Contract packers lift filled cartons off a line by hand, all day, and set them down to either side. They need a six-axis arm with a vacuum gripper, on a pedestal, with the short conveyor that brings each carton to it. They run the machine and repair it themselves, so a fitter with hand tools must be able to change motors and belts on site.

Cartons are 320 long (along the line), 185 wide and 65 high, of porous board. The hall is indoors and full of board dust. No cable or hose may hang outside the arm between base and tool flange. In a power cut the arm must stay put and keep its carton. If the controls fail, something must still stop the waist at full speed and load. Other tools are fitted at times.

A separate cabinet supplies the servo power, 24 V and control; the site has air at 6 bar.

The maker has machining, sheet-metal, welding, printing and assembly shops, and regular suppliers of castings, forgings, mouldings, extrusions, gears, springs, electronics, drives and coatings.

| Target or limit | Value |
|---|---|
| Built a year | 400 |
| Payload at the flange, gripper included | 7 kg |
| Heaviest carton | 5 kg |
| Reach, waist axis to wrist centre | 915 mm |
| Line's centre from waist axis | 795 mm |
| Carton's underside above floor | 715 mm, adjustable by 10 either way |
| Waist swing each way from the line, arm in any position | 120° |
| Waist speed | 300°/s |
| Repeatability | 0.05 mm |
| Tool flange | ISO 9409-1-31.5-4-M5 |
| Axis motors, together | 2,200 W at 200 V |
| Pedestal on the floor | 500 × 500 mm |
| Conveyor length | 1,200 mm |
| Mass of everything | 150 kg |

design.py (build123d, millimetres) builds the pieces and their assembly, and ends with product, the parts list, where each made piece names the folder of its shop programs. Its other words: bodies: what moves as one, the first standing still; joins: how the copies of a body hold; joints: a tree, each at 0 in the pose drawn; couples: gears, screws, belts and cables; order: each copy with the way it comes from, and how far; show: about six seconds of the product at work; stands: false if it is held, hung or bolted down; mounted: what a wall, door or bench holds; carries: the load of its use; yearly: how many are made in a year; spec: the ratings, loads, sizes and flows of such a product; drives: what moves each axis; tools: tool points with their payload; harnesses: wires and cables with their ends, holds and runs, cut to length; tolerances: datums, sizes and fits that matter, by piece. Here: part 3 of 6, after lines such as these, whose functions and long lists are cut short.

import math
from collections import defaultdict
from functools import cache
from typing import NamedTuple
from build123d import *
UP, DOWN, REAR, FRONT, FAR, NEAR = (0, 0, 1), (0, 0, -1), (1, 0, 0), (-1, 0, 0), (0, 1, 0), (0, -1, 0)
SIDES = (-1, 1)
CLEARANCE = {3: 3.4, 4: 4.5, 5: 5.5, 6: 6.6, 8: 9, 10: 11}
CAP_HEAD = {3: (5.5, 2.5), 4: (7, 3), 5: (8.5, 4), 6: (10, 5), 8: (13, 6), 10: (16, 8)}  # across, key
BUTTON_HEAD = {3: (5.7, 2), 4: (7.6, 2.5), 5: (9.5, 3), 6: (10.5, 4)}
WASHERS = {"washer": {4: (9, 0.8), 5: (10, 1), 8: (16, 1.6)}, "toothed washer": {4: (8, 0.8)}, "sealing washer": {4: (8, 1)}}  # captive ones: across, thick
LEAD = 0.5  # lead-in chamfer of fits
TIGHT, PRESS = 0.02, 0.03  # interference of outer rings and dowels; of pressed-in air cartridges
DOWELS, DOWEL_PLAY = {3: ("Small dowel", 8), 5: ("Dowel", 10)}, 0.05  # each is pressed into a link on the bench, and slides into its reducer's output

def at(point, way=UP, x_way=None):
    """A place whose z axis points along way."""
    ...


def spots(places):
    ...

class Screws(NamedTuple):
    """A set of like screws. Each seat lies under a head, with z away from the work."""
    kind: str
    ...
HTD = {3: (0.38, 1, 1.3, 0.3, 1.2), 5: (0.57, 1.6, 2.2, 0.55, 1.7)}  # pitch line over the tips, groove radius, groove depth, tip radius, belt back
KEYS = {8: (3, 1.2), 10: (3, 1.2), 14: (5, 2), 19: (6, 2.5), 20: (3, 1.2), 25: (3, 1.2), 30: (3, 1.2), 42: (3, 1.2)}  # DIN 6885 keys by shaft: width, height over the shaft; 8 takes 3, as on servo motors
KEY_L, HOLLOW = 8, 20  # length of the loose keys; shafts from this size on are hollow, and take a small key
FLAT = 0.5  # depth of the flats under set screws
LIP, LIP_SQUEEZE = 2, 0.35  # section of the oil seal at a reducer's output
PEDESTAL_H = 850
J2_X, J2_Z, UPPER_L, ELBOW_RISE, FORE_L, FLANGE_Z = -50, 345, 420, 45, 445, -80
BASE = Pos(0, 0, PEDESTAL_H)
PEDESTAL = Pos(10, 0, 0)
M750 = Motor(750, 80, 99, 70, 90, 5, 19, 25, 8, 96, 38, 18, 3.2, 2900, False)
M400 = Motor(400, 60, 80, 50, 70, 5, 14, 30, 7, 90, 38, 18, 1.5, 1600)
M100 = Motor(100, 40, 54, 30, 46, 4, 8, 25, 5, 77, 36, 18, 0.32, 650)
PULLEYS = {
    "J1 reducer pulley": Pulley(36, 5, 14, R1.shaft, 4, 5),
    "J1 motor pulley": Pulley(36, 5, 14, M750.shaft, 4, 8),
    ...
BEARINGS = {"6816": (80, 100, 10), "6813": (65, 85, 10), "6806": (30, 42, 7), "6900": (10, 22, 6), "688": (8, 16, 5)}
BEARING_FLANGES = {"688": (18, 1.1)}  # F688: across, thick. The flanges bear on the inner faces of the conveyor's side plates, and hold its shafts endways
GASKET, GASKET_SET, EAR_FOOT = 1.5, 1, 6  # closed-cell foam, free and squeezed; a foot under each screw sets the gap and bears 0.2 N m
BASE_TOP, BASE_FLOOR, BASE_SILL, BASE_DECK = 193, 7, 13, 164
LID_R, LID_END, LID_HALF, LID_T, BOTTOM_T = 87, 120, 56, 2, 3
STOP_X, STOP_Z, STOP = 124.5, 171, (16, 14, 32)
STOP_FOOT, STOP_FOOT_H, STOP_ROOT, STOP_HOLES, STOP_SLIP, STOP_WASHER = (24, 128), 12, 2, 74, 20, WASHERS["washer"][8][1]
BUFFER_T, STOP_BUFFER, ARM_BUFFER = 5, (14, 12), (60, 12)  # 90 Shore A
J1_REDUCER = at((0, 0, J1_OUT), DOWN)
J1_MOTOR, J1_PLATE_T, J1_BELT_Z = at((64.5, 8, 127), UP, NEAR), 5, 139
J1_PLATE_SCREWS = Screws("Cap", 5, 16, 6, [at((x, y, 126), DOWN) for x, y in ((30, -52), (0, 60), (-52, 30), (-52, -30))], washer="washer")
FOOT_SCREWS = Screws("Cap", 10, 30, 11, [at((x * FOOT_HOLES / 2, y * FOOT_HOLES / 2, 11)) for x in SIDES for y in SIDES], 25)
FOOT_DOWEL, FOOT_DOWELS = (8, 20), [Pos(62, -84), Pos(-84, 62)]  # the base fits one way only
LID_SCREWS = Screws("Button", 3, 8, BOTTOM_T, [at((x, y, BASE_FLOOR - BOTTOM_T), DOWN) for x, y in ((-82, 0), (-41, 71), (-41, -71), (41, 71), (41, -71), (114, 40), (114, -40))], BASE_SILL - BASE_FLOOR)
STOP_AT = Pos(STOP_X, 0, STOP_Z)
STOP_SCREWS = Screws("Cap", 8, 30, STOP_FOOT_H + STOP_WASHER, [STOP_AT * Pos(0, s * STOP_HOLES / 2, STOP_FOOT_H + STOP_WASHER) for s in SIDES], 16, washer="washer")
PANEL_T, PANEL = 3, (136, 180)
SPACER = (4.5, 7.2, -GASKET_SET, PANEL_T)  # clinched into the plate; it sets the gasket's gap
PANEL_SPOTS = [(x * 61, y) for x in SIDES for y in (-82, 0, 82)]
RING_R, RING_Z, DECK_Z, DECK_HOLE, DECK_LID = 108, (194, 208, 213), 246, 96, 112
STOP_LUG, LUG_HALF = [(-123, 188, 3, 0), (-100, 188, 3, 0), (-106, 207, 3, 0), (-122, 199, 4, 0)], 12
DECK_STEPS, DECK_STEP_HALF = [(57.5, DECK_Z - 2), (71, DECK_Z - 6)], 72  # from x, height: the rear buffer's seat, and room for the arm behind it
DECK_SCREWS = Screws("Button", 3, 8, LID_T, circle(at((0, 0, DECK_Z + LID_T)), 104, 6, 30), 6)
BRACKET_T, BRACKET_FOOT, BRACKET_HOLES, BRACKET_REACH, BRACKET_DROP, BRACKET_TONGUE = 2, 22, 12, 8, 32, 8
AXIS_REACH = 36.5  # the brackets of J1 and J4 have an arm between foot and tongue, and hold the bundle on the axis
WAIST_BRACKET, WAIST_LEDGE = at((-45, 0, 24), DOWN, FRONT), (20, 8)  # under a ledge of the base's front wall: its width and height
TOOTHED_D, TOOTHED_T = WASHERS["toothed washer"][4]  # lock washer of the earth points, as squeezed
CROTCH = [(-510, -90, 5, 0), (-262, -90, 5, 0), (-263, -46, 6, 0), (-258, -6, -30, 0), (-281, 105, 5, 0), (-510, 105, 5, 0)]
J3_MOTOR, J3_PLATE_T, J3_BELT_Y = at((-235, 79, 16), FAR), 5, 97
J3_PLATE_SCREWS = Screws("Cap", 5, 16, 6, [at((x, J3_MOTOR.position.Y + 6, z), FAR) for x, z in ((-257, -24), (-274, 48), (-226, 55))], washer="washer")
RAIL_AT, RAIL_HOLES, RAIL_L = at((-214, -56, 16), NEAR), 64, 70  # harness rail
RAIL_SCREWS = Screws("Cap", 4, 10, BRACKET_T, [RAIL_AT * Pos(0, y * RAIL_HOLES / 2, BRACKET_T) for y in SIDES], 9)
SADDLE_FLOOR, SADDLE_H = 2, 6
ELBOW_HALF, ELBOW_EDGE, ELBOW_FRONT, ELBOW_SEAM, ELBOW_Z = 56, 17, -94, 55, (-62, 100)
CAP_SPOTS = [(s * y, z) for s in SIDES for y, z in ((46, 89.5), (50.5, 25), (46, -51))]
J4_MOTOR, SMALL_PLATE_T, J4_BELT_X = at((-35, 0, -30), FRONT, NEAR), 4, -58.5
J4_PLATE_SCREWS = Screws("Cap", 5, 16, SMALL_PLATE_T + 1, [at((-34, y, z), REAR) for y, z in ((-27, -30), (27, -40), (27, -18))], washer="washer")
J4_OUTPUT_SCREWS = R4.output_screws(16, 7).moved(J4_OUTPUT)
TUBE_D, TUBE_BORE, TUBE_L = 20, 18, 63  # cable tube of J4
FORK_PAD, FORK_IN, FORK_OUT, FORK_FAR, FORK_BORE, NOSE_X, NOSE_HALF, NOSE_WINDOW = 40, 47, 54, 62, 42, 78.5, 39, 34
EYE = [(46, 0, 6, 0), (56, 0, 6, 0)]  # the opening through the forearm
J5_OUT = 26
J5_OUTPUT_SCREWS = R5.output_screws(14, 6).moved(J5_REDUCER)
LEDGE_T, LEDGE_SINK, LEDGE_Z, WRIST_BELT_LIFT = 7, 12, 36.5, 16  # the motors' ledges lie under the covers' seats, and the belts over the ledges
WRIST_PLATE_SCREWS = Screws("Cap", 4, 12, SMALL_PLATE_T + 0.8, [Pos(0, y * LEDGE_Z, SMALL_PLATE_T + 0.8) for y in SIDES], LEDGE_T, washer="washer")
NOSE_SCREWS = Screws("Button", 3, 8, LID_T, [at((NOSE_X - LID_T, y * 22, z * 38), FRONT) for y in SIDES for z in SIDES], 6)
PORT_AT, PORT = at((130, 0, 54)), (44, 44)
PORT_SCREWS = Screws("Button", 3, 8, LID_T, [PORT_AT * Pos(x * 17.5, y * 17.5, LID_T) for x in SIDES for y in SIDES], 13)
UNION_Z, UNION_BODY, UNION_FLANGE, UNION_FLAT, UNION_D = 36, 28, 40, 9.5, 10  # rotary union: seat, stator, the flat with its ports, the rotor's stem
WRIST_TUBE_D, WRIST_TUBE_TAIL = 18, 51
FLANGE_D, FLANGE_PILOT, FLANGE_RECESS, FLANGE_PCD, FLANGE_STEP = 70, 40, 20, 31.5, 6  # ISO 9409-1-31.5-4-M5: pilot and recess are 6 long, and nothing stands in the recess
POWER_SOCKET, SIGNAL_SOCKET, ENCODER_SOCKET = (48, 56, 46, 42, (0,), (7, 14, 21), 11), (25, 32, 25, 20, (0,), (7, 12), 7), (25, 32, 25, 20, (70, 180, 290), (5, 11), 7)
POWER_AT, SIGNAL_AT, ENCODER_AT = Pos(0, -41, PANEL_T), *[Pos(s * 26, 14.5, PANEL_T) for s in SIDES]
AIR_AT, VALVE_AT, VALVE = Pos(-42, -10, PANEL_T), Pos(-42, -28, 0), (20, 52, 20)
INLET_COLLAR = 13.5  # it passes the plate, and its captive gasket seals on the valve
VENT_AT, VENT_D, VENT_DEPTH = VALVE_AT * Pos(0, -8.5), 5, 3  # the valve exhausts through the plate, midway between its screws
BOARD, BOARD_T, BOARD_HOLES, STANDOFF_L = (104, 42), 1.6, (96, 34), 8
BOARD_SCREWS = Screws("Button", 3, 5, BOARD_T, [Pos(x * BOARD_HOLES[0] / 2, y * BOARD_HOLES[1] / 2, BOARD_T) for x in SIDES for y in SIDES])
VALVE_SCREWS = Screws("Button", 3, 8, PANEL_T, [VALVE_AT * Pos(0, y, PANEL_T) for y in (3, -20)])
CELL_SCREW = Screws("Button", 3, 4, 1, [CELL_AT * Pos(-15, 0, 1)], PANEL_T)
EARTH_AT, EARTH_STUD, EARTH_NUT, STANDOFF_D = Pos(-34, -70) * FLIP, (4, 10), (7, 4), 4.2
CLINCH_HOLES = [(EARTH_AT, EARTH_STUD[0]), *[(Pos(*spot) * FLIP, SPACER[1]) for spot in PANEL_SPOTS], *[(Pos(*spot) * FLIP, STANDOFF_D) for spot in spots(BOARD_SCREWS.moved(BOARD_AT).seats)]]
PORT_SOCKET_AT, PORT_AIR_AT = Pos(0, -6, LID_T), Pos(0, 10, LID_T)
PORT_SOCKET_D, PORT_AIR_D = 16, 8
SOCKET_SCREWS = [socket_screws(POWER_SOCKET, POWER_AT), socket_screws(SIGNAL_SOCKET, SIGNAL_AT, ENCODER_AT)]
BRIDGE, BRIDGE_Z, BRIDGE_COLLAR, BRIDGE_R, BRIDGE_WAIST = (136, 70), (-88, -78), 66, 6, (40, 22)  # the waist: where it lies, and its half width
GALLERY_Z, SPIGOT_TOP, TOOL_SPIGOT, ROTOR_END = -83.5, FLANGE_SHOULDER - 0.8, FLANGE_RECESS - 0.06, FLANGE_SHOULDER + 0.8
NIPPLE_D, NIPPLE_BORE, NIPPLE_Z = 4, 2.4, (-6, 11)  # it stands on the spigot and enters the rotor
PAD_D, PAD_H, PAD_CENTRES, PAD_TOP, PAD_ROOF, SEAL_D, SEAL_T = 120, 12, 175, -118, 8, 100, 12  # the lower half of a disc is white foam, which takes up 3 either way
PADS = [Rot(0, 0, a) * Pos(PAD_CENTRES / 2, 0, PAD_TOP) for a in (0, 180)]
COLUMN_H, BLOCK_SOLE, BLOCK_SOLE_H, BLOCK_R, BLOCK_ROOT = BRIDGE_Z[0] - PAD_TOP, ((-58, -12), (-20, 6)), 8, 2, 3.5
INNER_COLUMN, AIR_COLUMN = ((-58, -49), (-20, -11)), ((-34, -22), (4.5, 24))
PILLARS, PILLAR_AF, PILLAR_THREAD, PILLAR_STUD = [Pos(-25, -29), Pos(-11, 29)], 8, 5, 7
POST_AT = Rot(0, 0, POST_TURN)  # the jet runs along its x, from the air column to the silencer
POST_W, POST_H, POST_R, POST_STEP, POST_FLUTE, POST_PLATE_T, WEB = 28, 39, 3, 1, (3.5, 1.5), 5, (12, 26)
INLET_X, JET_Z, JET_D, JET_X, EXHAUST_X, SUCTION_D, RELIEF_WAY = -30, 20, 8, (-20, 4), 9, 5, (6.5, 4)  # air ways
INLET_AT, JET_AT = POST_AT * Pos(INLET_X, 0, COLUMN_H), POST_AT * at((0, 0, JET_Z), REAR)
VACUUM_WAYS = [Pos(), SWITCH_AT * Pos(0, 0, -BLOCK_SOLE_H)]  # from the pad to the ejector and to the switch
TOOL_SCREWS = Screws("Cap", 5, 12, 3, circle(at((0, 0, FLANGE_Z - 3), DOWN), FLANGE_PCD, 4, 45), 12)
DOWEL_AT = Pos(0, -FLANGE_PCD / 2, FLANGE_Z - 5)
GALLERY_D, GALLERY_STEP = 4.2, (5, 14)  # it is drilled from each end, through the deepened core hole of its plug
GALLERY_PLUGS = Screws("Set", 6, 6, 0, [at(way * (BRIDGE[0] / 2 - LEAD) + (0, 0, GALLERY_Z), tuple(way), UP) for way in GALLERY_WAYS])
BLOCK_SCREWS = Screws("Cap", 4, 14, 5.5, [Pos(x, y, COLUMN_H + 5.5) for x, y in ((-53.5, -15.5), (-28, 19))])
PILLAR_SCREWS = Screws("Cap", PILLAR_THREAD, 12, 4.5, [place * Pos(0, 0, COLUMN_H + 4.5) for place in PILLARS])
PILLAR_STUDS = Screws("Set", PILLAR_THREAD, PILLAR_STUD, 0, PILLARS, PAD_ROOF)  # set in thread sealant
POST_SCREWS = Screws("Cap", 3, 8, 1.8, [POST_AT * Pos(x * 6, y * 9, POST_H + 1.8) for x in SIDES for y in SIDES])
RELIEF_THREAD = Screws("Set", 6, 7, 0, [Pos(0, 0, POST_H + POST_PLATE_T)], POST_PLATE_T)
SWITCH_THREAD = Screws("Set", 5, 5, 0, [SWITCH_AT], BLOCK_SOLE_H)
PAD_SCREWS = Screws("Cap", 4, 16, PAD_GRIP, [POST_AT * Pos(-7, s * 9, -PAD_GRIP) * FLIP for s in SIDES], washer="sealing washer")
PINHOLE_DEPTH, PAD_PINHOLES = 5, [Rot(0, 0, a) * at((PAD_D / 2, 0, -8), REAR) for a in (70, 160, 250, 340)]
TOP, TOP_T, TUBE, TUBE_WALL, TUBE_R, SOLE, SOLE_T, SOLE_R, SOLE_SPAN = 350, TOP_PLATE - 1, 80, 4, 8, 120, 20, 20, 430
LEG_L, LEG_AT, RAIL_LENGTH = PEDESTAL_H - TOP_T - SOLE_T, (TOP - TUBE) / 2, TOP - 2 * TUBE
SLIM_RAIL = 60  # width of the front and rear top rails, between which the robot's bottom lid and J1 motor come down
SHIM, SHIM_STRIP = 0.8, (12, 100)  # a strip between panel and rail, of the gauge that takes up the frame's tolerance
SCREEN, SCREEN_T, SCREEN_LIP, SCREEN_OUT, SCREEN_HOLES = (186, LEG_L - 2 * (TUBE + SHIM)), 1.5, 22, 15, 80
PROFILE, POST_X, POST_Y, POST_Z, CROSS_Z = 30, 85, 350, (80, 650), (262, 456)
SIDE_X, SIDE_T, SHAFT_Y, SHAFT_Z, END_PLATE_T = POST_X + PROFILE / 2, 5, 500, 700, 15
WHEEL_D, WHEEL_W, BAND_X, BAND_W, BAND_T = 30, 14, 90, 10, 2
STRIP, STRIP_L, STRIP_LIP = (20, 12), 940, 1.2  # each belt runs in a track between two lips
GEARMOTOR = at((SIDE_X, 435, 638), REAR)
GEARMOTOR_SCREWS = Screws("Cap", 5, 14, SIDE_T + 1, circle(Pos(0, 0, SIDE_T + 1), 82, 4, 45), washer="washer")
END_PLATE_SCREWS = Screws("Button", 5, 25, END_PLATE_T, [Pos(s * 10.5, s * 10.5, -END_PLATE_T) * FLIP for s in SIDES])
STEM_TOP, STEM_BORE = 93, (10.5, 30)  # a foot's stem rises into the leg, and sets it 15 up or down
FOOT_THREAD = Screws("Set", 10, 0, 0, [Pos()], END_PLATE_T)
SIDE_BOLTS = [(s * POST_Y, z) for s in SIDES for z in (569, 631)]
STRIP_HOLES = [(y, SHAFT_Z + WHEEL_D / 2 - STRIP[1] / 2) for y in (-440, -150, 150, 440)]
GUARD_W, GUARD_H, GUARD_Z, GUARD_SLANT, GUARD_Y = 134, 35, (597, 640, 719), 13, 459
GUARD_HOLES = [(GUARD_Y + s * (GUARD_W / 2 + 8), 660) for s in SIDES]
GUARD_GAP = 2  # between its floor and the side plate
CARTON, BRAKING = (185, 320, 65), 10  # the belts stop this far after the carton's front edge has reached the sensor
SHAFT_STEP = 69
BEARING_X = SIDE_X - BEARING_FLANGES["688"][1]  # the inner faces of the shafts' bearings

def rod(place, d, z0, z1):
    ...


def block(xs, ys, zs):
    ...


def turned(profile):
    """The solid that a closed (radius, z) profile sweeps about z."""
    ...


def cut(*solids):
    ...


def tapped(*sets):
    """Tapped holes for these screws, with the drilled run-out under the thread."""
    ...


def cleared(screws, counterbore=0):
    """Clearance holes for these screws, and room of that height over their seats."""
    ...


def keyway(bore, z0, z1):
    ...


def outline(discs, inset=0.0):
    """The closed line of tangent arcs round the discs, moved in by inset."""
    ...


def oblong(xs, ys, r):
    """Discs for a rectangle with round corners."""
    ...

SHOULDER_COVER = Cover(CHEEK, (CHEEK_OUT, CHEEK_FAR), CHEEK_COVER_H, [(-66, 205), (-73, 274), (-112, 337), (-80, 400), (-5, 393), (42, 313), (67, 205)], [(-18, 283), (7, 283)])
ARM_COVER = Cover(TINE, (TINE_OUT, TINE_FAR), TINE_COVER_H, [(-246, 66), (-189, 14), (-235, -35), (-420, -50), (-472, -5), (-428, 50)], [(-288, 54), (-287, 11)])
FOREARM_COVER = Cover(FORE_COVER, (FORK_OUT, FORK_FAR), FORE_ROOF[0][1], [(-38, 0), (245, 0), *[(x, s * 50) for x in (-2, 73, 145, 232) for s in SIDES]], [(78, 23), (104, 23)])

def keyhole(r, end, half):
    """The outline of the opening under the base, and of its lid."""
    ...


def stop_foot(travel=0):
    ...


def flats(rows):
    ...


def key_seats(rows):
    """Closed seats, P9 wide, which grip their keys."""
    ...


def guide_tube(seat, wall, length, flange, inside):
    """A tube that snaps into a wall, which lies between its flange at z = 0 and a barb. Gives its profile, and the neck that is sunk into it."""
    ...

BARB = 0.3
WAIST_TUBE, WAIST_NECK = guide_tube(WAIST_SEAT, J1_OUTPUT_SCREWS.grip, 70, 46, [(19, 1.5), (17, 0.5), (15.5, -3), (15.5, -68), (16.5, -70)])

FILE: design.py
CABLE_TUBE, CABLE_NECK = guide_tube(TUBE_D, J4_OUTPUT_SCREWS.grip, TUBE_L, TUBE_D + 5, [(TUBE_BORE / 2 + 1, 1.5), (TUBE_BORE / 2, 0.3), (TUBE_BORE / 2, -TUBE_L)])


def necked(profile, d, end):
    with BuildPart() as tube:
        add(turned(profile))
        cut(rod(Pos(), d + 2, end, 0) - rod(Pos(), d, end, 0))
    return tube.part


def make_waist_tube():
    return necked(WAIST_TUBE, *WAIST_NECK)


def make_cable_tube():
    return necked(CABLE_TUBE, *CABLE_NECK)


def wrist_tube_profile():
    """Its shoulder lies on z = 0, outside the wrist's wall. A barb snaps in behind that wall, and the nose presses an O-ring on the union."""
    r, wall, nose = WRIST_TUBE_D / 2, WRIST_NECK[1], J5_OUT - UNION_FLAT - 0.05
    return [(r - 1, -WRIST_TUBE_TAIL), (r - 0.2, -WRIST_TUBE_TAIL), (r - 0.2, -2), (r + BARB, -1.5), (r + BARB, wall + 0.3), (r - 0.2, wall + 1.5), (r - 0.2, nose), (r - 2, nose), (r - 2, nose - 3), (r - 1, nose - 5)]


WRIST_NECK = (WRIST_TUBE_D + 0.04, J5_OUTPUT_SCREWS.grip + 0.05)


def make_wrist_tube():
    """Leads air pipe and wires through J5 and the gear case to the union, and keeps the grease off them."""
    d, wall = WRIST_NECK
    with BuildPart() as tube:
        add(turned(wrist_tube_profile()))
        cut(make_ring(d, d + 2, 0, wall))
    return tube.part


def pulley_profile(p, stock=0):
    r, bore, top = round(p.r, 2), p.bore / 2, 1 + p.width
    hub = [(bore + 0.3, -p.hub), (9, -p.hub), (9, 0)] if p.hub else [(bore + 0.3, 0)]
    return [*hub, (r + 2, 0), (r + 2, 1), (r + stock, 1), (r + stock, top), (bore + 0.3, top), (bore, top - 0.3), (bore, 0.3 - p.hub)]

def htd_groove(p, cutter=0):
    """The arcs of the groove on +x: tip radius, round bottom, tip radius. With a cutter's radius, the path of its centre."""
    _, bottom, depth, tip, _ = HTD[p.pitch]
    centre, ring = Vector(p.r - depth + bottom, 0), p.r - tip
    x = (centre.X**2 + ring**2 - (bottom + tip) ** 2) / (2 * centre.X)
    arcs = []
    for s in SIDES:
        hub = Vector(x, s * math.sqrt(ring**2 - x**2))
        crest, flank = hub.normalized(), (centre - hub).normalized()
        arcs.append(Edge.make_three_point_arc(*[hub + way * (tip + cutter) for way in (crest, (crest + flank).normalized(), flank)][::-s]))
    if cutter < bottom:
        arcs.insert(1, Edge.make_three_point_arc(arcs[0] @ 1, centre - (bottom - cutter, 0), arcs[1] @ 0))
    return arcs


def pulley(name):
    p = PULLEYS[name]
    groove, turn = htd_groove(p), 360 / p.teeth
    land = Edge.make_three_point_arc(groove[-1] @ 1, Vector(p.r, 0).rotate(Axis.Z, turn / 2), (groove[0] @ 0).rotate(Axis.Z, turn))
    teeth = Wire([edge.rotate(Axis.Z, k * turn) for k in range(p.teeth) for edge in (*groove, land)])
    with BuildPart() as wheel:
        add(turned(pulley_profile(p, stock=0.2)))
        extrude(Pos(0, 0, 1) * Face(Wire.make_circle(p.r + 1), [teeth]), amount=p.width, dir=UP, mode=Mode.SUBTRACT)
        keyway(p.bore, -p.hub, 1 + p.width)
        cut(rod(p.set_seat, p.set_d, -p.set_length - 2, 20))
    return wheel.part


def make_j1_reducer_pulley():
    return pulley("J1 reducer pulley")


def make_j1_motor_pulley():
    return pulley("J1 motor pulley")


def make_j3_pulley():
    return pulley("J3 pulley")


def make_j4_reducer_pulley():
    return pulley("J4 reducer pulley")


def make_wrist_reducer_pulley():
    return pulley("Wrist reducer pulley")


def make_small_pulley():
    return pulley("Small pulley")


def make_j6_pulley():
    return pulley("J6 pulley")


# ---------------------------------------------------------------- sheet pieces

def punch(places, d):
    """Round holes in the sketch that is being drawn."""
    with Locations(spots(places)):
        Circle(d / 2, mode=Mode.SUBTRACT)


def slots(screws, angle=0):
    """Slots along which a motor plate slides to tension its belt."""
    with Locations(spots(screws.seats)):
        SlotCenterToCenter(3, CLEARANCE[screws.d], rotation=angle, mode=Mode.SUBTRACT)


@cache
def j1_plate_blank():
    axis = (J1_MOTOR.inverse() * J1_REDUCER).position
    with BuildSketch() as blank:
        RectangleRounded(M750.frame, M750.frame, 6)
        with Locations((axis.X, axis.Y)):
            Circle(69)
            Circle(20, mode=Mode.SUBTRACT)
            Rectangle(WAIST_LEDGE[0] + 6, 70, align=(Align.CENTER, Align.MAX), mode=Mode.SUBTRACT)  # it passes the ledge, and comes off the harness sideways
        Circle(M750.pilot / 2 + 0.15, mode=Mode.SUBTRACT)
        slots(J1_PLATE_SCREWS.seen_from(J1_MOTOR), 90)
    return blank.sketch


@cache
def j3_plate_blank():
    screws = J3_PLATE_SCREWS.seen_from(J3_MOTOR)
    with BuildSketch() as blank:
        RectangleRounded(M400.frame + 4, M400.frame + 4, 7)
        for x, y in spots(screws.seats):
            add(Face(outline([(x, y, 7.5, 0), (0.7 * x, 0.7 * y, 9, 0)])))
        Circle(M400.pilot / 2 + 0.15, mode=Mode.SUBTRACT)
        slots(screws)
    return blank.sketch


@cache
def j4_plate_blank():
    with BuildSketch() as blank:
        RectangleRounded(68, M100.frame + 3, 5)
        Circle(M100.pilot / 2 + 0.15, mode=Mode.SUBTRACT)
        slots(J4_PLATE_SCREWS.seen_from(J4_MOTOR), 90)
    return blank.sketch


@cache
def wrist_plate_blank():
    with BuildSketch() as blank:
        RectangleRounded(M100.frame + 3, M100.frame + 3, 4)
        RectangleRounded(18, 2 * LEDGE_Z + 12, 4)
        Circle(M100.pilot / 2 + 0.15, mode=Mode.SUBTRACT)
        slots(WRIST_PLATE_SCREWS)
    return blank.sketch


MOTOR_SCREWS = {"J1 motor plate": M750.screws(14, J1_PLATE_T), "J3 motor plate": M400.screws(12, J3_PLATE_T), "J4 motor plate": M100.screws(10, SMALL_PLATE_T), "Wrist motor plate": M100.screws(10, SMALL_PLATE_T)}


def plate(blank, thickness, *threads):
    with BuildPart() as sheet:
        extrude(blank, amount=thickness, dir=UP)
        if threads:
            tapped(*threads)
    return sheet.part


def make_j1_motor_plate():
    return plate(j1_plate_blank(), J1_PLATE_T, MOTOR_SCREWS["J1 motor plate"])


def make_j3_motor_plate():
    return plate(j3_plate_blank(), J3_PLATE_T, MOTOR_SCREWS["J3 motor plate"])


def make_j4_motor_plate():
    return plate(j4_plate_blank(), SMALL_PLATE_T, MOTOR_SCREWS["J4 motor plate"])


def make_wrist_motor_plate():
    return plate(wrist_plate_blank(), SMALL_PLATE_T, MOTOR_SCREWS["Wrist motor plate"])


BOTTOM_LID_AT = Pos(0, 0, BASE_FLOOR - BOTTOM_T)


def bottom_lid_blank():
    with BuildSketch() as blank:
        add(keyhole(LID_R, LID_END, LID_HALF))
        punch(LID_SCREWS.seats, CLEARANCE[3])
    return blank.sketch


def make_bottom_lid():
    return plate(bottom_lid_blank(), BOTTOM_T)


def deck_lid_blank():
    with BuildSketch() as blank:
        Circle(DECK_LID / 2)
        punch(DECK_SCREWS.seats, CLEARANCE[3])
    return blank.sketch


def make_deck_lid():
    return plate(deck_lid_blank(), LID_T)


NOSE_AT = at((NOSE_X, 0, 0), FRONT)


def nose_plate_blank():
    with BuildSketch() as blank:
        RectangleRounded(76, 86, 4)
        punch(NOSE_SCREWS.seen_from(NOSE_AT).seats, CLEARANCE[3])
    return blank.sketch


def make_nose_plate():
    return plate(nose_plate_blank(), LID_T)


def port_plate_blank():
    with BuildSketch() as blank:
        RectangleRounded(*PORT, 4)
        punch(PORT_SCREWS.seen_from(PORT_AT).seats, CLEARANCE[3])
        punch([PORT_SOCKET_AT], PORT_SOCKET_D + 0.4)
    return blank.sketch


def make_port_plate():
    with BuildPart() as port:
        extrude(port_plate_blank(), amount=LID_T)
        cut(rod(PORT_AIR_AT, PORT_AIR_D, -LID_T, 0))
    return port.part


def connector_plate_blank():
    with BuildSketch() as blank:
        RectangleRounded(*PANEL, 7)
        punch([POWER_AT], POWER_SOCKET[3] + 0.5)
        punch([SIGNAL_AT, ENCODER_AT], SIGNAL_SOCKET[3] + 0.5)
        punch([AIR_AT], INLET_COLLAR + 1)
        punch([VENT_AT], VENT_D + 1)
        punch(VALVE_SCREWS.seats, CLEARANCE[3])
    return blank.sketch


def make_connector_plate():
    with BuildPart() as panel:
        extrude(connector_plate_blank(), amount=PANEL_T)
        tapped(*SOCKET_SCREWS, CELL_SCREW)
        cut(*[rod(mouth, d, -PANEL_T, 0) for mouth, d in CLINCH_HOLES])
    return panel.part


def gasket_blank(discs, inset, holes, d):
    """A band along an outline, with an eye at each screw."""
    edge = Face(outline(discs, inset))
    with BuildSketch() as blank:
        add(edge)
        add(Face(outline(discs, inset + 4.5)), mode=Mode.SUBTRACT)
        with Locations(holes):
            Circle(d / 2 + 2.2)
        add(edge, mode=Mode.INTERSECT)
        with Locations(holes):
            Circle(d / 2, mode=Mode.SUBTRACT)
    return blank.sketch


GASKETS = {
    **{name: (c.discs, c.inset, c.spots, EAR_FOOT + 0.2) for name, c in (("shoulder", SHOULDER_COVER), ("arm", ARM_COVER), ("forearm", FOREARM_COVER))},
    "elbow": (oblong((-ELBOW_HALF, ELBOW_HALF), (ELBOW_Z[0] + 0.5, ELBOW_Z[1] - 0.5), ELBOW_EDGE), 0.3, CAP_SPOTS, EAR_FOOT + 0.2),
    "box": (oblong((-PANEL[0] / 2, PANEL[0] / 2), (-PANEL[1] / 2, PANEL[1] / 2), 7), 0, PANEL_SPOTS, SPACER[1] + 0.2),
}


def make_shoulder_gasket():
    return plate(gasket_blank(*GASKETS["shoulder"]), GASKET)


def make_arm_gasket():
    return plate(gasket_blank(*GASKETS["arm"]), GASKET)


def make_forearm_gasket():
    return plate(gasket_blank(*GASKETS["forearm"]), GASKET)


def make_elbow_gasket():
    return plate(gasket_blank(*GASKETS["elbow"]), GASKET)


def make_box_gasket():
    return plate(gasket_blank(*GASKETS["box"]), GASKET)


def eye_gasket_blank():
    with BuildSketch() as blank:
        add(Face(outline(EYE, -4.5), [outline(EYE)]))
    return blank.sketch


def make_eye_gasket():
    return plate(eye_gasket_blank(), GASKET)


class Leaf(NamedTuple):
    """A flat stretch of a bent piece. Each fold: (edge, width, angle, next leaf); the edge's x points off the leaf, and the inside radius is one thickness."""
    corners: list
    holes: tuple = ()
    folds: tuple = ()

    def face(self):
        with BuildSketch() as flat:
            Polygon(*self.corners, align=None)
            for x, y, d in self.holes:
                punch([Pos(x, y)], d)
        return flat.sketch


def strip(length, width, start=0):
    return [(start, -width / 2), (length, -width / 2), (length, width / 2), (start, width / 2)]


def fold_up(leaf, t, place=Pos()):
    extrude(place * leaf.face(), amount=t, dir=Plane(place).z_dir)
    for edge, width, angle, child in leaf.folds:
        pivot = Pos(0, 0, 2 * t if angle > 0 else -t)
        section = Face(Wire.make_polygon([(0, y, z) for z, y in strip(t, width)]))
        add(place * edge * Solid.revolve(section, abs(angle), Axis(pivot.position, (0, -angle, 0))))
        fold_up(child, t, place * edge * pivot * Rot(0, -angle, 0) * pivot.inverse())


def bracket_leaf(reach=BRACKET_REACH):
    w, end, heel, edge = BRACKET_TONGUE / 2, BRACKET_DROP - BRACKET_T, BRACKET_T - BRACKET_REACH, BRACKET_T - reach
    arm = [(heel, 2 * w), (edge, w), (edge, -w), (heel, -2 * w)] if edge < heel else []
    holes = [(0, s * BRACKET_HOLES / 2, CLEARANCE[3]) for s in SIDES]
    tongue = Leaf([(0, -w), (end - 3, -w), (end - 3, -w - 2), (end, -w - 2), (end, w + 2), (end - 3, w + 2), (end - 3, w), (0, w)])
    return Leaf(strip(5, BRACKET_FOOT, heel) + arm, holes, [(Pos(edge, 0) * Rot(0, 0, 180), BRACKET_TONGUE, -90, tongue)])


def make_cable_bracket():
    with BuildPart() as bracket:
        fold_up(bracket_leaf(), BRACKET_T)
    return bracket.part


def make_axis_bracket():
    with BuildPart() as bracket:
        fold_up(bracket_leaf(AXIS_REACH), BRACKET_T)
    return bracket.part


def harness_rail_blank():
    with BuildSketch() as blank:
        RectangleRounded(12, RAIL_HOLES + 10, 3)
        Polygon(*strip(RAIL_L, BRACKET_TONGUE), align=None)
        with Locations((RAIL_L - 2, 0)):
            RectangleRounded(4, 13, 1)
        punch(RAIL_SCREWS.seen_from(RAIL_AT).seats, CLEARANCE[4])
    return blank.sketch


def make_harness_rail():
    return plate(harness_rail_blank(), BRACKET_T)


def stop_slots():
    return [outline([(x, y + s * STOP_SLIP, CLEARANCE[STOP_SCREWS.d] / 2, 0) for s in SIDES]) for x, y in spots(STOP_SCREWS.seen_from(STOP_AT).seats)]


def make_stop_block():
    """A post on a long, slotted foot."""
    with BuildPart() as stop:
        extrude(Face(outline(stop_foot())), amount=STOP_FOOT_H, dir=UP)
        with BuildSketch(Plane.YZ) as post:
            Rectangle(STOP[1], STOP[2], align=(Align.CENTER, Align.MIN))
            Rectangle(2 * STOP[1], STOP_FOOT_H, align=(Align.CENTER, Align.MIN))
            fillet([v for v in post.vertices() if abs(v.X) < STOP[1] - 1 and abs(v.Y - STOP_FOOT_H) < 0.1], STOP_ROOT)
        extrude(amount=STOP[0] / 2, both=True)
        extrude([Face(slot) for slot in stop_slots()], amount=STOP_FOOT_H, dir=UP, mode=Mode.SUBTRACT)
    return stop.part


def buffer_blank(size):
    with BuildSketch() as blank:
        RectangleRounded(*size, 1.5)
    return blank.sketch


def make_stop_buffer():
    return plate(buffer_blank(STOP_BUFFER), BUFFER_T)


def make_arm_buffer():
    return plate(buffer_blank(ARM_BUFFER), BUFFER_T)


def on_flank(discs, x, z):
    """The place on a side outline that is nearest to this point, and faces it."""
    p = outline(discs).closest_points(Vertex(x, z, 0))[0]
    return at((p.X, 0, p.Y), (x - p.X, 0, z - p.Y), FAR)


# A link that overruns its range lands on rubber
J2_BUFFERS = {"Arm buffer": at((DECK_STEPS[1][0] - 6.5, 0, DECK_STEPS[0][1]), UP, FAR), "Stop buffer": on_flank(STOP_LUG, -120, 210)}
J3_BUFFERS = [on_flank(CROTCH, -285, 64), on_flank(CROTCH, -270, -41)]


def make_encoder_board():
    with BuildPart() as board:
        with BuildSketch():
            Rectangle(*BOARD)
            punch(BOARD_SCREWS.seats, 3.2)
        extrude(amount=BOARD_T)
    return board.part


# ---------------------------------------------------------------- vacuum tool

def bridge_outline():
    """A round middle, a waist on each side, and ends that spread over the pillars and pass the posts."""
    end, (waist, half), r = BRIDGE[0] / 2, BRIDGE_WAIST, BRIDGE_R
    (x0, y0), (x1, y1) = spots(PADS[0] * place for place in PILLARS)
    side = [(0, 0, BRIDGE[1] / 2, 0), (waist, -half - 8, -8, 0), (x0 - 6, y0, r, 0), (end - r, y0, r, 0), (end + 4, y1 - r - 4, -4, 0), (x1, y1, r, 0), (x0 - 6, y1, r, 0), (waist, half + 8, -8, 0)]
    return side + [(-x, -y, *rest) for x, y, *rest in side]


def make_tool_bridge():
    """Its spigot enters the flange's 20 H7 recess, and its collar stands round the pilot. Air passes from the nipple along the gallery to both ends."""
    low, top = BRIDGE_Z
    with BuildPart() as bridge:
        extrude(Pos(0, 0, low) * Face(outline(bridge_outline())), amount=top - low, dir=UP)
        add(rod(Pos(), BRIDGE_COLLAR, top, SPIGOT_TOP))
        cut(rod(Pos(), FLANGE_PILOT + 0.6, FLANGE_Z, SPIGOT_TOP))
        add(rod(Pos(), TOOL_SPIGOT, FLANGE_Z, SPIGOT_TOP))
        cut(rod(Pos(), NIPPLE_D - TIGHT, GALLERY_Z, SPIGOT_TOP))
        cut(rod(GALLERY_PLUGS.seats[0], GALLERY_D, -BRIDGE[0], 0), rod(DOWEL_AT, 5 - TIGHT, -5, 10), *[rod(pad * INLET_AT, 3, 0, GALLERY_Z - low) for pad in PADS])
        cut(*[rod(seat, d, -depth, 2) for seat in GALLERY_PLUGS.seats for d, depth in (GALLERY_STEP, (GALLERY_PLUGS.d, GALLERY_PLUGS.tap_depth))])
        cleared(TOOL_SCREWS, 5)
        for pad in PADS:
            for screws in (BLOCK_SCREWS, PILLAR_SCREWS):
                cleared(screws.moved(pad), top - low - screws.grip)
    return bridge.part


def air_nipple_profile():
    r, (low, top) = NIPPLE_D / 2, NIPPLE_Z
    return [(NIPPLE_BORE / 2, low), (r - 0.3, low), (r, low + 0.8), (r, 0), (r + 1.5, 0), (r + 1.5, 1), (r, 1), (r, top - 1), (r - 0.4, top), (NIPPLE_BORE / 2, top)]


def make_air_nipple():
    with BuildPart() as nipple:
        add(turned(air_nipple_profile()))
    return nipple.part


INLET_SEAT, PAD_SEAT, SEAT_DEPTH = 7.6, 10.6, 1.2  # recesses of the face O-rings


def post_square(more=0):
    half = POST_W / 2 + more
    return POST_AT * Face(outline(oblong((-half, half), (-half, half), POST_R + more)))


def post_outline(more=0):
    """The post from above, with a nook for the silencer and a flute in each flank; with more, its plinth."""
    r, depth = POST_FLUTE
    with BuildSketch() as plan:
        add(post_square(more))
        add(POST_AT * Face(outline(oblong((EXHAUST_X, 40), (-40, 9), 4))), mode=Mode.SUBTRACT)
        if not more:
            punch([POST_AT * Pos(0, s * (POST_W / 2 + r - depth)) for s in SIDES], 2 * r)
    return plan.face()


def merged(*faces):
    """These faces as one, with a cutter's radius in its inside corners."""
    with BuildSketch() as plan:
        add(list(faces))
        offset(amount=BLOCK_ROOT)
        offset(amount=-BLOCK_ROOT)
    return plan.face()


@cache
def block_steps():
    """The ejector block's steps from the top down: the height of each, and its faces."""
    inner, air, sole = (Face(outline(oblong(*spans, BLOCK_R))) for spans in (INNER_COLUMN, AIR_COLUMN, BLOCK_SOLE))
    web = POST_AT * Leaf(strip(0, WEB[0], INLET_X + 2)).face()
    return [(POST_H, [post_outline()]), (COLUMN_H, [post_outline(), air, inner]), (WEB[1], [merged(post_outline(), web, air), inner]), (BLOCK_SOLE_H, [merged(post_outline(POST_STEP), web, air, sole)])]


def make_ejector_block():
    """Air comes down the air column and along the web to the ejector in the post. The vacuum switch stands on the sole, between the columns."""
    with BuildPart() as body:
        for height, faces in block_steps()[::-1]:
            extrude(faces, amount=height, dir=UP)
        cut(rod(JET_AT, JET_D, JET_X[0], EXHAUST_X), rod(JET_AT, 4, INLET_X - 1.5, 0))
        cut(rod(INLET_AT, 3, JET_Z - COLUMN_H, 0), rod(INLET_AT, INLET_SEAT, -SEAT_DEPTH, 0))
        cut(rod(Pos(), SUCTION_D, 0, POST_H), *[rod(way, PAD_SEAT, 0, SEAT_DEPTH) for way in VACUUM_WAYS])
        cut(rod(Pos(0, 0, POST_H), PAD_SEAT, -SEAT_DEPTH, 0), rod(Pos(0, 0, POST_H), RELIEF_WAY[0], -RELIEF_WAY[1], 0))
        tapped(BLOCK_SCREWS, PAD_SCREWS, POST_SCREWS, SWITCH_THREAD)
    return body.part


def make_ejector_top_plate():
    """Shuts the suction way, through which the ejector is blown clean, and carries the relief screw."""
    with BuildPart() as top:
        extrude(Pos(0, 0, POST_H) * post_square(POST_STEP), amount=POST_PLATE_T, dir=UP)
        cleared(POST_SCREWS, POST_PLATE_T - POST_SCREWS.grip)
        tapped(RELIEF_THREAD)
    return top.part


def suction_pad_profile():
    r, mouth = PAD_D / 2, SEAL_D / 2
    return [(mouth, -PAD_H), (r, -PAD_H), (r, -3.5), (r - 1, -3.5), (r - 1, -LEAD), (r - 1.5, 0), (SUCTION_D / 2, 0), (SUCTION_D / 2, -PAD_ROOF), (mouth, -PAD_ROOF)]


def make_suction_pad():
    with BuildPart() as pad:
        add(turned(suction_pad_profile()))
        cleared(PAD_SCREWS)
        tapped(PILLAR_STUDS)
        cut(rod(VACUUM_WAYS[1], SUCTION_D, -PAD_ROOF, 0))
        cut(*[place * turned([(0, 1), (2, 1), (2, -PINHOLE_DEPTH), (0, -PINHOLE_DEPTH - 1.2)]) for place in PAD_PINHOLES])
    return pad.part


def pad_seal_blank():
    with BuildSketch() as blank:
        Circle(PAD_D / 2)
        Circle(SEAL_D / 2, mode=Mode.SUBTRACT)
    return blank.sketch


def make_pad_seal():
    return plate(pad_seal_blank(), SEAL_T)


# ---------------------------------------------------------------- pedestal

def box_tube(length, width=TUBE):
    with BuildPart() as tube:
        with BuildSketch():
            RectangleRounded(TUBE, width, TUBE_R)
            RectangleRounded(TUBE - 2 * TUBE_WALL, width - 2 * TUBE_WALL, TUBE_R - TUBE_WALL, mode=Mode.SUBTRACT)
        extrude(amount=length / 2, both=True)
    return tube.part


RAIL_THREADS = Screws("Button", 4, 8, SCREEN_T + SHIM, [at((TUBE / 2 + SHIM + SCREEN_T, 0, s * SCREEN_HOLES / 2), REAR) for s in SIDES], TUBE_WALL)
LEG_VENT = at((TUBE / 2, 0, (TUBE - LEG_L) / 2), REAR)  # opens into a rail
RAIL_VENT = at((TUBE / 2, 0, 0), REAR)  # underneath
TOP_AT = PEDESTAL * Pos(0, 0, PEDESTAL_H - TOP_T)
TOP_THREADS = FOOT_SCREWS.moved(BASE).seen_from(TOP_AT)
TOP_DOWELS = [TOP_AT.inverse() * BASE * place for place in FOOT_DOWELS]


def make_pedestal_leg():
    with BuildPart() as leg:
        add(box_tube(LEG_L))
        cut(rod(LEG_VENT, 6, -6, 1))
    return leg.part


def make_pedestal_rail():
    with BuildPart() as rail:
        add(box_tube(RAIL_LENGTH))
        tapped(RAIL_THREADS)
    return rail.part


def make_slim_rail():
    with BuildPart() as rail:
        add(box_tube(RAIL_LENGTH, SLIM_RAIL))
        cut(rod(RAIL_VENT, 6, -6, 1))
    return rail.part


def pedestal_top_blank():
    with BuildSketch() as blank:
        RectangleRounded(TOP, TOP, 9)
        add(PEDESTAL.inverse() * keyhole(LID_R + 1, LID_END + 1, LID_HALF + 1), mode=Mode.SUBTRACT)  # the J1 motor and belt are reached from below
    return blank.sketch


def make_pedestal_top():
    with BuildPart() as top:
        extrude(pedestal_top_blank(), amount=TOP_T)
        chamfer(top.faces().sort_by(Axis.Z)[-1].outer_wire().edges(), LEAD)
        tapped(TOP_THREADS)
        cut(*[rod(place, FOOT_DOWEL[0] - TIGHT, -TOP_T, 0) for place in TOP_DOWELS])
    return top.part


def pedestal_foot_blank():
    with BuildSketch() as blank:
        RectangleRounded(SOLE, SOLE, SOLE_R)
    return blank.sketch


ANCHOR_AT, ANCHOR_D = Pos(SOLE / 2 - SOLE_R, SOLE / 2 - SOLE_R, SOLE_T), 14  # for an M12 floor anchor


def make_pedestal_foot():
    with BuildPart() as foot:
        extrude(pedestal_foot_blank(), amount=SOLE_T)
        cut(rod(ANCHOR_AT, ANCHOR_D, -SOLE_T, 0))
    return foot.part


def pedestal_panel_leaf():
    """Its outer face lies on z = 0; the lips turn inward."""
    x, y = (size / 2 - 2 * SCREEN_T for size in SCREEN)
    screwed = Leaf(strip(SCREEN_LIP, 116), [(SCREEN_OUT - 2 * SCREEN_T, s * SCREEN_HOLES / 2, 5.5) for s in SIDES])
    return Leaf(strip(x, 2 * y, -x), folds=[*[(Rot(0, 0, a) * Pos(x, 0), 550, 90, Leaf(strip(12, 550))) for a in (0, 180)], *[(Rot(0, 0, a) * Pos(y, 0), 116, 90, screwed) for a in (90, 270)]])


def panel_shim_blank():
    with BuildSketch() as blank:
        RectangleRounded(*SHIM_STRIP, 2)
        punch([Pos(0, s * SCREEN_HOLES / 2) for s in SIDES], CLEARANCE[4])
    return blank.sketch


def make_panel_shim():
    return plate(panel_shim_blank(), SHIM)


def make_pedestal_panel():
    with BuildPart() as panel:
        fold_up(pedestal_panel_leaf(), SCREEN_T)
    return panel.part


# ---------------------------------------------------------------- conveyor

SLOT_SIDE = [(15, 4.1), (12.8, 4.1), (12.8, 6.2), (8.5, 6.2), (6, 3.5)]  # half of an 8 mm T-slot
FLUTE_SIDE = [SLOT_SIDE[0], (14, 3.5)]  # and of the flute that carries it on over an end plate
PROFILE_PORTS = [(0, 0, 6.8), *[(x * 10.5, y * 10.5, 4.2) for x in SIDES for y in SIDES]]


def profile_corners(side=SLOT_SIDE):
    half = PROFILE / 2
    quarter = [(half, 1 - half), *[(x, -y) for x, y in side], *side[::-1], (half, half - 1)]
    return [(x * c - y * s, x * s + y * c) for c, s in ((1, 0), (0, 1), (-1, 0), (0, -1)) for x, y in quarter]


def slotted_profile(length):
    with BuildPart() as bar:
        with BuildSketch():
            Polygon(*profile_corners(), align=None)
            for x, y, d in PROFILE_PORTS:
                punch([Pos(x, y)], d)
        extrude(amount=length)
    return bar.part


def make_conveyor_leg():
    with BuildPart() as leg:
        add(slotted_profile(POST_Z[1] - POST_Z[0]))
        tapped(END_PLATE_SCREWS)
        r, depth = STEM_BORE[0] / 2, STEM_BORE[1]
        cut(turned([(0, 0), (r, 0), (r, depth), (0, depth + 0.6 * r)]))
    return leg.part


def make_cross_rail():
    return slotted_profile(2 * POST_X - PROFILE)


def make_leg_end_plate():
    with BuildPart() as end:
        with BuildSketch():
            Polygon(*profile_corners(FLUTE_SIDE), align=None)
        extrude(amount=-END_PLATE_T)
        cleared(END_PLATE_SCREWS)
        tapped(FOOT_THREAD)
    return end.part


def side_plate_blank():
    top, low, end = SHAFT_Z + WHEEL_D / 2, SHAFT_Z - 16, SHAFT_Y + 20
    lower = [(-end, low), (-POST_Y - 25, low), (-POST_Y - 15, 555), (-POST_Y + 15, 555), (-POST_Y + 25, low), (POST_Y - 25, low), (POST_Y - 15, 555), (POST_Y + 15, 555), (POST_Y + 25, GUARD_Z[0]), (end + 22, GUARD_Z[0])]
    motor = Pos(GEARMOTOR.position.Y, GEARMOTOR.position.Z)
    with BuildSketch() as blank:
        Polygon(*lower, (end + 22, top), (-end, top), align=None)
        fillet(blank.vertices(), 5)
        punch([Pos(*p) for p in SIDE_BOLTS], CLEARANCE[6])
        punch([Pos(*p) for p in STRIP_HOLES], 5)
        slots(GEARMOTOR_SCREWS.moved(motor), 45)
        punch([motor], 24)
    return blank.sketch


GUARD_SCREWS = Screws("Button", 4, 6, SCREEN_T, [Pos(x, y, SIDE_T + SCREEN_T) for x, y in GUARD_HOLES], SIDE_T)
SHAFT_SEATS = [Pos(s * SHAFT_Y, SHAFT_Z, SIDE_T) for s in SIDES]


def make_side_plate():
    with BuildPart() as side:
        extrude(side_plate_blank(), amount=SIDE_T)
        cut(*[rod(seat, BEARINGS["688"][1] - TIGHT / 2, -SIDE_T, 0) for seat in SHAFT_SEATS])
        tapped(GUARD_SCREWS)
    return side.part


STRIP_SCREWS = Screws("Cap", 4, 16, SIDE_T, [Pos(x, 0, SIDE_T) for x, _ in STRIP_HOLES], lock="nylon patch")
# The carton sensor looks up from the strip's inner face, 8 under the carton; its cable is tied under the strip
SENSOR, SENSOR_HOLES, SENSOR_AT = (22, 12, 7), 15, at((CARTON[1] / 2 - BRAKING, -3, -STRIP[0]), DOWN)
SENSOR_SCREWS = Screws("Button", 3, 16, SENSOR[2], [Pos(s * SENSOR_HOLES / 2, 0, SENSOR[2]) for s in SIDES])
STRIP_SADDLE = at((280, -STRIP[1] / 2, 5 - STRIP[0]), NEAR)

STRIP_SADDLE_SCREW = Screws("Button", 3, 8, SADDLE_FLOOR, [STRIP_SADDLE * Pos(0, 0, SADDLE_FLOOR)])


def wear_strip_corners():
    """Across the strip: up, and out from the side plate at 0."""
    half, lip = STRIP[1] / 2, STRIP[1] / 2 + STRIP_LIP
    inner, outer = (BAND_X - SIDE_X + s * (BAND_W + 1) / 2 for s in SIDES)
    return [(-half, 0), (-half, -STRIP[0]), (lip, -STRIP[0]), (lip, inner), (half, inner), (half, outer), (lip, outer), (lip, 0)]


def make_wear_strip():
    with BuildPart() as bar:
        with BuildSketch(Plane.YZ):
            Polygon(*wear_strip_corners(), align=None)
        extrude(amount=STRIP_L / 2, both=True)
        tapped(STRIP_SCREWS, SENSOR_SCREWS.moved(SENSOR_AT), STRIP_SADDLE_SCREW)
    return bar.part


def conveyor_shaft_profile(tail):
    def half(end):
        return [(7.5, SHAFT_STEP), (7, SHAFT_STEP + LEAD), (7, BAND_X - WHEEL_W / 2), (5.99, BAND_X - WHEEL_W / 2), (5.99, SIDE_X - 3), (5, SIDE_X - 2), (5, BEARING_X - 0.2), (4.003, BEARING_X - 0.2), (4.003, SIDE_X + SIDE_T),
                (3.99, SIDE_X + SIDE_T + 0.2), (3.99, end - LEAD), (4 - LEAD, end), (0, end)]
    return [*[(r, -z) for r, z in half(SIDE_X + SIDE_T + 1)[::-1]], *half(SIDE_X + SIDE_T + tail)]


DRIVE_TAIL, GEARMOTOR_SHAFT, DRIVE_BELT_X = 30, 25, SIDE_X + SIDE_T + 10.5
WHEEL_FLATS = [(6, s * BAND_X - 4, s * BAND_X + 4) for s in SIDES]
DRIVE_KEY = (8, DRIVE_BELT_X + 13)


def make_drive_shaft():
    with BuildPart() as shaft:
        add(turned(conveyor_shaft_profile(DRIVE_TAIL)))
        flats(WHEEL_FLATS)
        key_seats([DRIVE_KEY])
    return shaft.part


def make_idler_shaft():
    with BuildPart() as shaft:
        add(turned(conveyor_shaft_profile(1)))
        flats(WHEEL_FLATS)
    return shaft.part


def belt_wheel_profile():
    r, half, tread = WHEEL_D / 2, WHEEL_W / 2, BAND_W / 2 + 0.5
    return [(6, -half), (r + 1, -half), (r + 1, -tread), (r, -tread), (r, tread), (r + 1, tread), (r + 1, half), (6, half)]


WHEEL_SET = at((6 - FLAT + 8, 0, 0), REAR)


def make_belt_wheel():
    with BuildPart() as wheel:
        add(turned(belt_wheel_profile()))
        cut(rod(WHEEL_SET, 4, -9, 4))
    return wheel.part


def belt_guard_leaf():
    """Its outer face lies on z = 0, with y = 0 at the knee where its skirt slants in. A floor turns back from the skirt to the side plate."""
    bend, (low, knee, top) = 2 * SCREEN_T, GUARD_Z
    x, high, deep, skirt = GUARD_W / 2 - bend, top - knee - bend, GUARD_H - 2 * bend, knee - low
    slant = skirt * math.tan(math.radians(GUARD_SLANT))

    def cheek(s):
        foot = Leaf(strip(13, 40), [(8 - SCREEN_T, 0, CLEARANCE[4])])
        corners = [(0, high / 2 - 2), (0, 2 - high / 2), (slant, -high / 2 - skirt), (deep, -high / 2 - skirt), (deep, high / 2 - 2)]
        return Leaf([(u, s * v) for u, v in corners][::s], folds=[(Pos(deep, s * (GUARD_HOLES[0][1] - knee - high / 2)), 40, -90, foot)])

    width, sin, cos = 2 * x - 2, math.sin(math.radians(GUARD_SLANT)), math.cos(math.radians(GUARD_SLANT))
    fall = (skirt - bend) / cos
    floor = Leaf(strip(GUARD_H - GUARD_GAP - bend - fall * sin, width))
    apron = Leaf(strip(fall, width), folds=[(Pos(fall, 0), width, 90 - GUARD_SLANT, floor)])
    flaps = [(Rot(0, 0, -90), width, GUARD_SLANT, apron), (Pos(0, high) * Rot(0, 0, 90), width, 90, Leaf(strip(deep, width)))]
    return Leaf([(-x, 0), (x, 0), (x, high), (-x, high)], folds=[*flaps, *[(Pos(s * x, high / 2) * Rot(0, 0, 90 - 90 * s), high - 4, 90, cheek(s)) for s in SIDES]])


def make_belt_guard():
    with BuildPart() as guard:
        fold_up(belt_guard_leaf(), SCREEN_T)
    return guard.part


# ---------------------------------------------------------------- bought parts

def hexagon(across_flats, z0, z1):
    r = across_flats / math.sqrt(3)
    return Solid.extrude(Face(Wire.make_polygon([(r * math.cos(k * math.pi / 3), r * math.sin(k * math.pi / 3), z0) for k in range(6)])), (0, 0, z1 - z0))


def make_screw(kind, d, length, washer):
    r, tip = d / 2, min(0.12 * d, 0.6)
    shank = [(0, -length), (r - tip, -length), (r, tip - length), (r, 0)]
    if kind == "Set":
        head, key, top, socket = [(0, 0)], d / 2, 0, min(0.6 * d, length / 2)
    elif kind == "Cap":
        (across_head, key), top, socket = CAP_HEAD[d], d, 0.55 * d
        head = [(across_head / 2, 0), (across_head / 2, 0.9 * d), (0.45 * across_head, d), (0, d)]
    else:
        (across_head, key), top, socket = BUTTON_HEAD[d], 0.55 * d, 0.33 * d
        head = [(across_head / 2, 0), (across_head / 2, 0.15 * top), (0.45 * across_head, 0.4 * top), (0.25 * across_head, top), (0, top)]
    with BuildPart() as screw:
        add(turned(shank + head))
        cut(hexagon(key, top - socket, top))
        if washer:
            outside, thickness = WASHERS[washer][d]
            add(rod(Pos(), outside, -thickness, 0))
    return screw.part


def make_ring(bore, outside, z0, z1):
    with BuildPart() as ring:
        add(turned([(bore / 2, z0), (outside / 2, z0), (outside / 2, z1), (bore / 2, z1)]))
    return ring.part


def make_bearing_ring(number, inner):
    bore, outside, width = BEARINGS[number]
    race = bore + 0.32 * (outside - bore)
    if inner:
        return make_ring(bore, race, 0, width)
    with BuildPart() as ring:
        for d, length in filter(None, ((outside, width), BEARING_FLANGES.get(number))):
            add(make_ring(race + 0.4, d, 0, length))
    return ring.part


def make_dowel(d, length):
    with BuildPart() as dowel:
        add(rod(Pos(), d, 0, length))
        chamfer(dowel.edges().filter_by(GeomType.CIRCLE), d / 10)
    return dowel.part


def make_standoff():
    with BuildPart() as standoff:
        add(rod(Pos(), STANDOFF_D, 0, STANDOFF_L))
        cut(rod(Pos(0, 0, STANDOFF_L), 3, -4, 0))
    return standoff.part


def make_earth_stud():
    with BuildPart() as stud:
        add(rod(Pos(), EARTH_STUD[0], 0, EARTH_STUD[1]))
        chamfer(stud.edges().sort_by(Axis.Z)[-1], LEAD)
    return stud.part


def make_earth_nut():
    with BuildPart() as nut:
        add([make_nut(EARTH_STUD[0], *EARTH_NUT), make_ring(EARTH_STUD[0], TOOTHED_D + 0.5, 0, TOOTHED_T)])
    return nut.part


def make_o_ring(bore, cord):
    with BuildPart() as ring:
        Torus((bore + cord) / 2, cord / 2)
    return ring.part


def motor_sockets(m):
    """The mouths of the power and encoder sockets. On the rear face they lie within the bore of the J2 trunnion, and over the base's hatch."""
    if not m.box:
        return [at((17, s * 24, -m.body - 4), DOWN) for s in SIDES]
    return [at((12, m.frame / 2 + 4, z - m.body), REAR, UP) for z in (22, 8)]


def make_brake(m):
    """Spring-applied, behind the windings."""
    return make_ring(m.shaft + 0.06, 0.7 * m.frame, 4 - m.body, -0.72 * m.body)


def make_encoder(m):
    with BuildPart() as encoder:
        add(rod(Pos(), m.cap, -m.body - m.cap_length, -m.body))
        fillet(encoder.edges().sort_by(Axis.Z)[0], 2)
    return encoder.part


def make_stator(m):
    half = m.frame / 2
    with BuildPart() as stator:
        add(block((-half, half), (-half, half), (-m.body, 0)) & rod(Pos(), m.corners, -m.body, 0))
        with BuildSketch(Plane.XY.offset(-m.flange)):
            with PolarLocations(m.pcd / 2 + 5, 4, 45):
                SlotCenterToCenter(10, CAP_HEAD[m.screw][0] + 1)
        extrude(amount=-m.body, mode=Mode.SUBTRACT)
        add(rod(Pos(), m.pilot - 0.03, 0, 2.5))
        power, encoder = motor_sockets(m)
        add(block((-12, 12), (half - 4, half + 8), (-m.body, 30 - m.body)) if m.box else [mouth * block((-7.5, 7.5), (-5.5, 5.5), (-5, 0)) for mouth in (power, encoder)])
        cut(power * block((-5.1, 5.1), (-3.6, 3.6), (-6.2, 0)), encoder * block((-5.2, 5.2), (-2.3, 2.3), (-3.2, 0)))
        cut(rod(Pos(), m.shaft + 0.06, -m.body, 3), rod(Pos(), 0.58 * m.frame + 1, -0.66 * m.body - 0.2, -11.8), make_brake(m))
        cleared(m.screws(0, 0))
    return stator.part


def shaft_drive(d, z0, z1):
    """The key of a bought shaft end, and the flat of a hollow one."""
    width, height = KEYS[d]
    add(block((d / 2 + height - width, d / 2 + height), (0.01 - width / 2, width / 2 - 0.01), (z0, z1)))
    if d >= HOLLOW:
        cut(block((FLAT - d / 2, -d), (-d, d), (z0, z1)))


def make_rotor(m):
    with BuildPart() as rotor:
        add([rod(Pos(), m.shaft - 0.02, 1 - m.body, m.shaft_length), rod(Pos(), 0.58 * m.frame, -0.66 * m.body, -12)])
        shaft_drive(m.shaft, 7, m.shaft_length)
    return rotor.part


def raceway(g, r):
    return [(r, 5.5), (r + g.roller, 5.5 + g.roller), (r, 5.5 + 2 * g.roller)]


def make_reducer_housing(g):
    """Circular spline with the outer ring of the crossed roller bearing."""
    inside, back, race = g.output / 2 + 0.05, g.seat + g.flange, raceway(g, g.output / 2 + 0.05)
    with BuildPart() as housing:
        add(turned([(inside, 5), (inside + LIP, 5), (inside + LIP, g.nose), (g.pilot / 2 - 0.015, g.nose), (g.pilot / 2 - 0.015, g.seat), (g.d / 2, g.seat), (g.d / 2, back), (g.rear / 2 - 0.015, back), (g.rear / 2 - 0.015, g.length), (g.shaft / 2 + 0.04, g.length),
                    (g.shaft / 2 + 0.04, g.length - 3), (spline_r(g) + 0.1, g.length - 3), (spline_r(g) + 0.1, 11.1), (inside, 11.1), *race[::-1]]))
        cleared(g.housing_screws(0))
    return housing.part


def make_output_seal(g):
    """Drawn free: its lip is stretched over the output."""
    return make_ring(g.output - 2 * LIP_SQUEEZE, g.output + 0.1 + 2 * LIP, g.nose, 5)


def spline_r(g):
    """A strain wave gear's size is its pitch diameter in tenths of an inch."""
    return g.size * 1.27


def make_flexspline(g):
    """The flexible cup with the output ring."""
    r, cup, bore = g.output / 2 - 0.015, spline_r(g), g.shaft / 2 + 0.04
    with BuildPart() as flexspline:
        add(turned([(bore, 0), (r, 0), *raceway(g, r), (r, 11), (cup, 11), (cup, g.length - 4), (cup - 1, g.length - 4), (cup - 1, 13), (bore, 13)]))
        cut(*[rod(mouth, g.output_bolts[1], -11, 0) for mouth in g.output_screws(0, 0).mouths], rod(g.dowel_mouth, g.dowel + DOWEL_PLAY, 0, 6))
    return flexspline.part


def make_wave_generator(g):
    z0, z1 = g.shaft_z
    with BuildPart() as generator:
        add([rod(Pos(), g.shaft - 0.02, z0, z1), rod(Pos(), 2 * spline_r(g) - 2.2, g.length - 3.2 - g.size / 2, g.length - 3.2), rod(Pos(), g.shaft + 10, 13.1, g.length - 4)])
        if g.bore:
            cut(rod(Pos(), g.bore, z0, z1))
        if z0 < 0:
            keyway(g.bore, z0, z1)
        else:
            shaft_drive(g.shaft, g.length + 1, z1)
    return generator.part
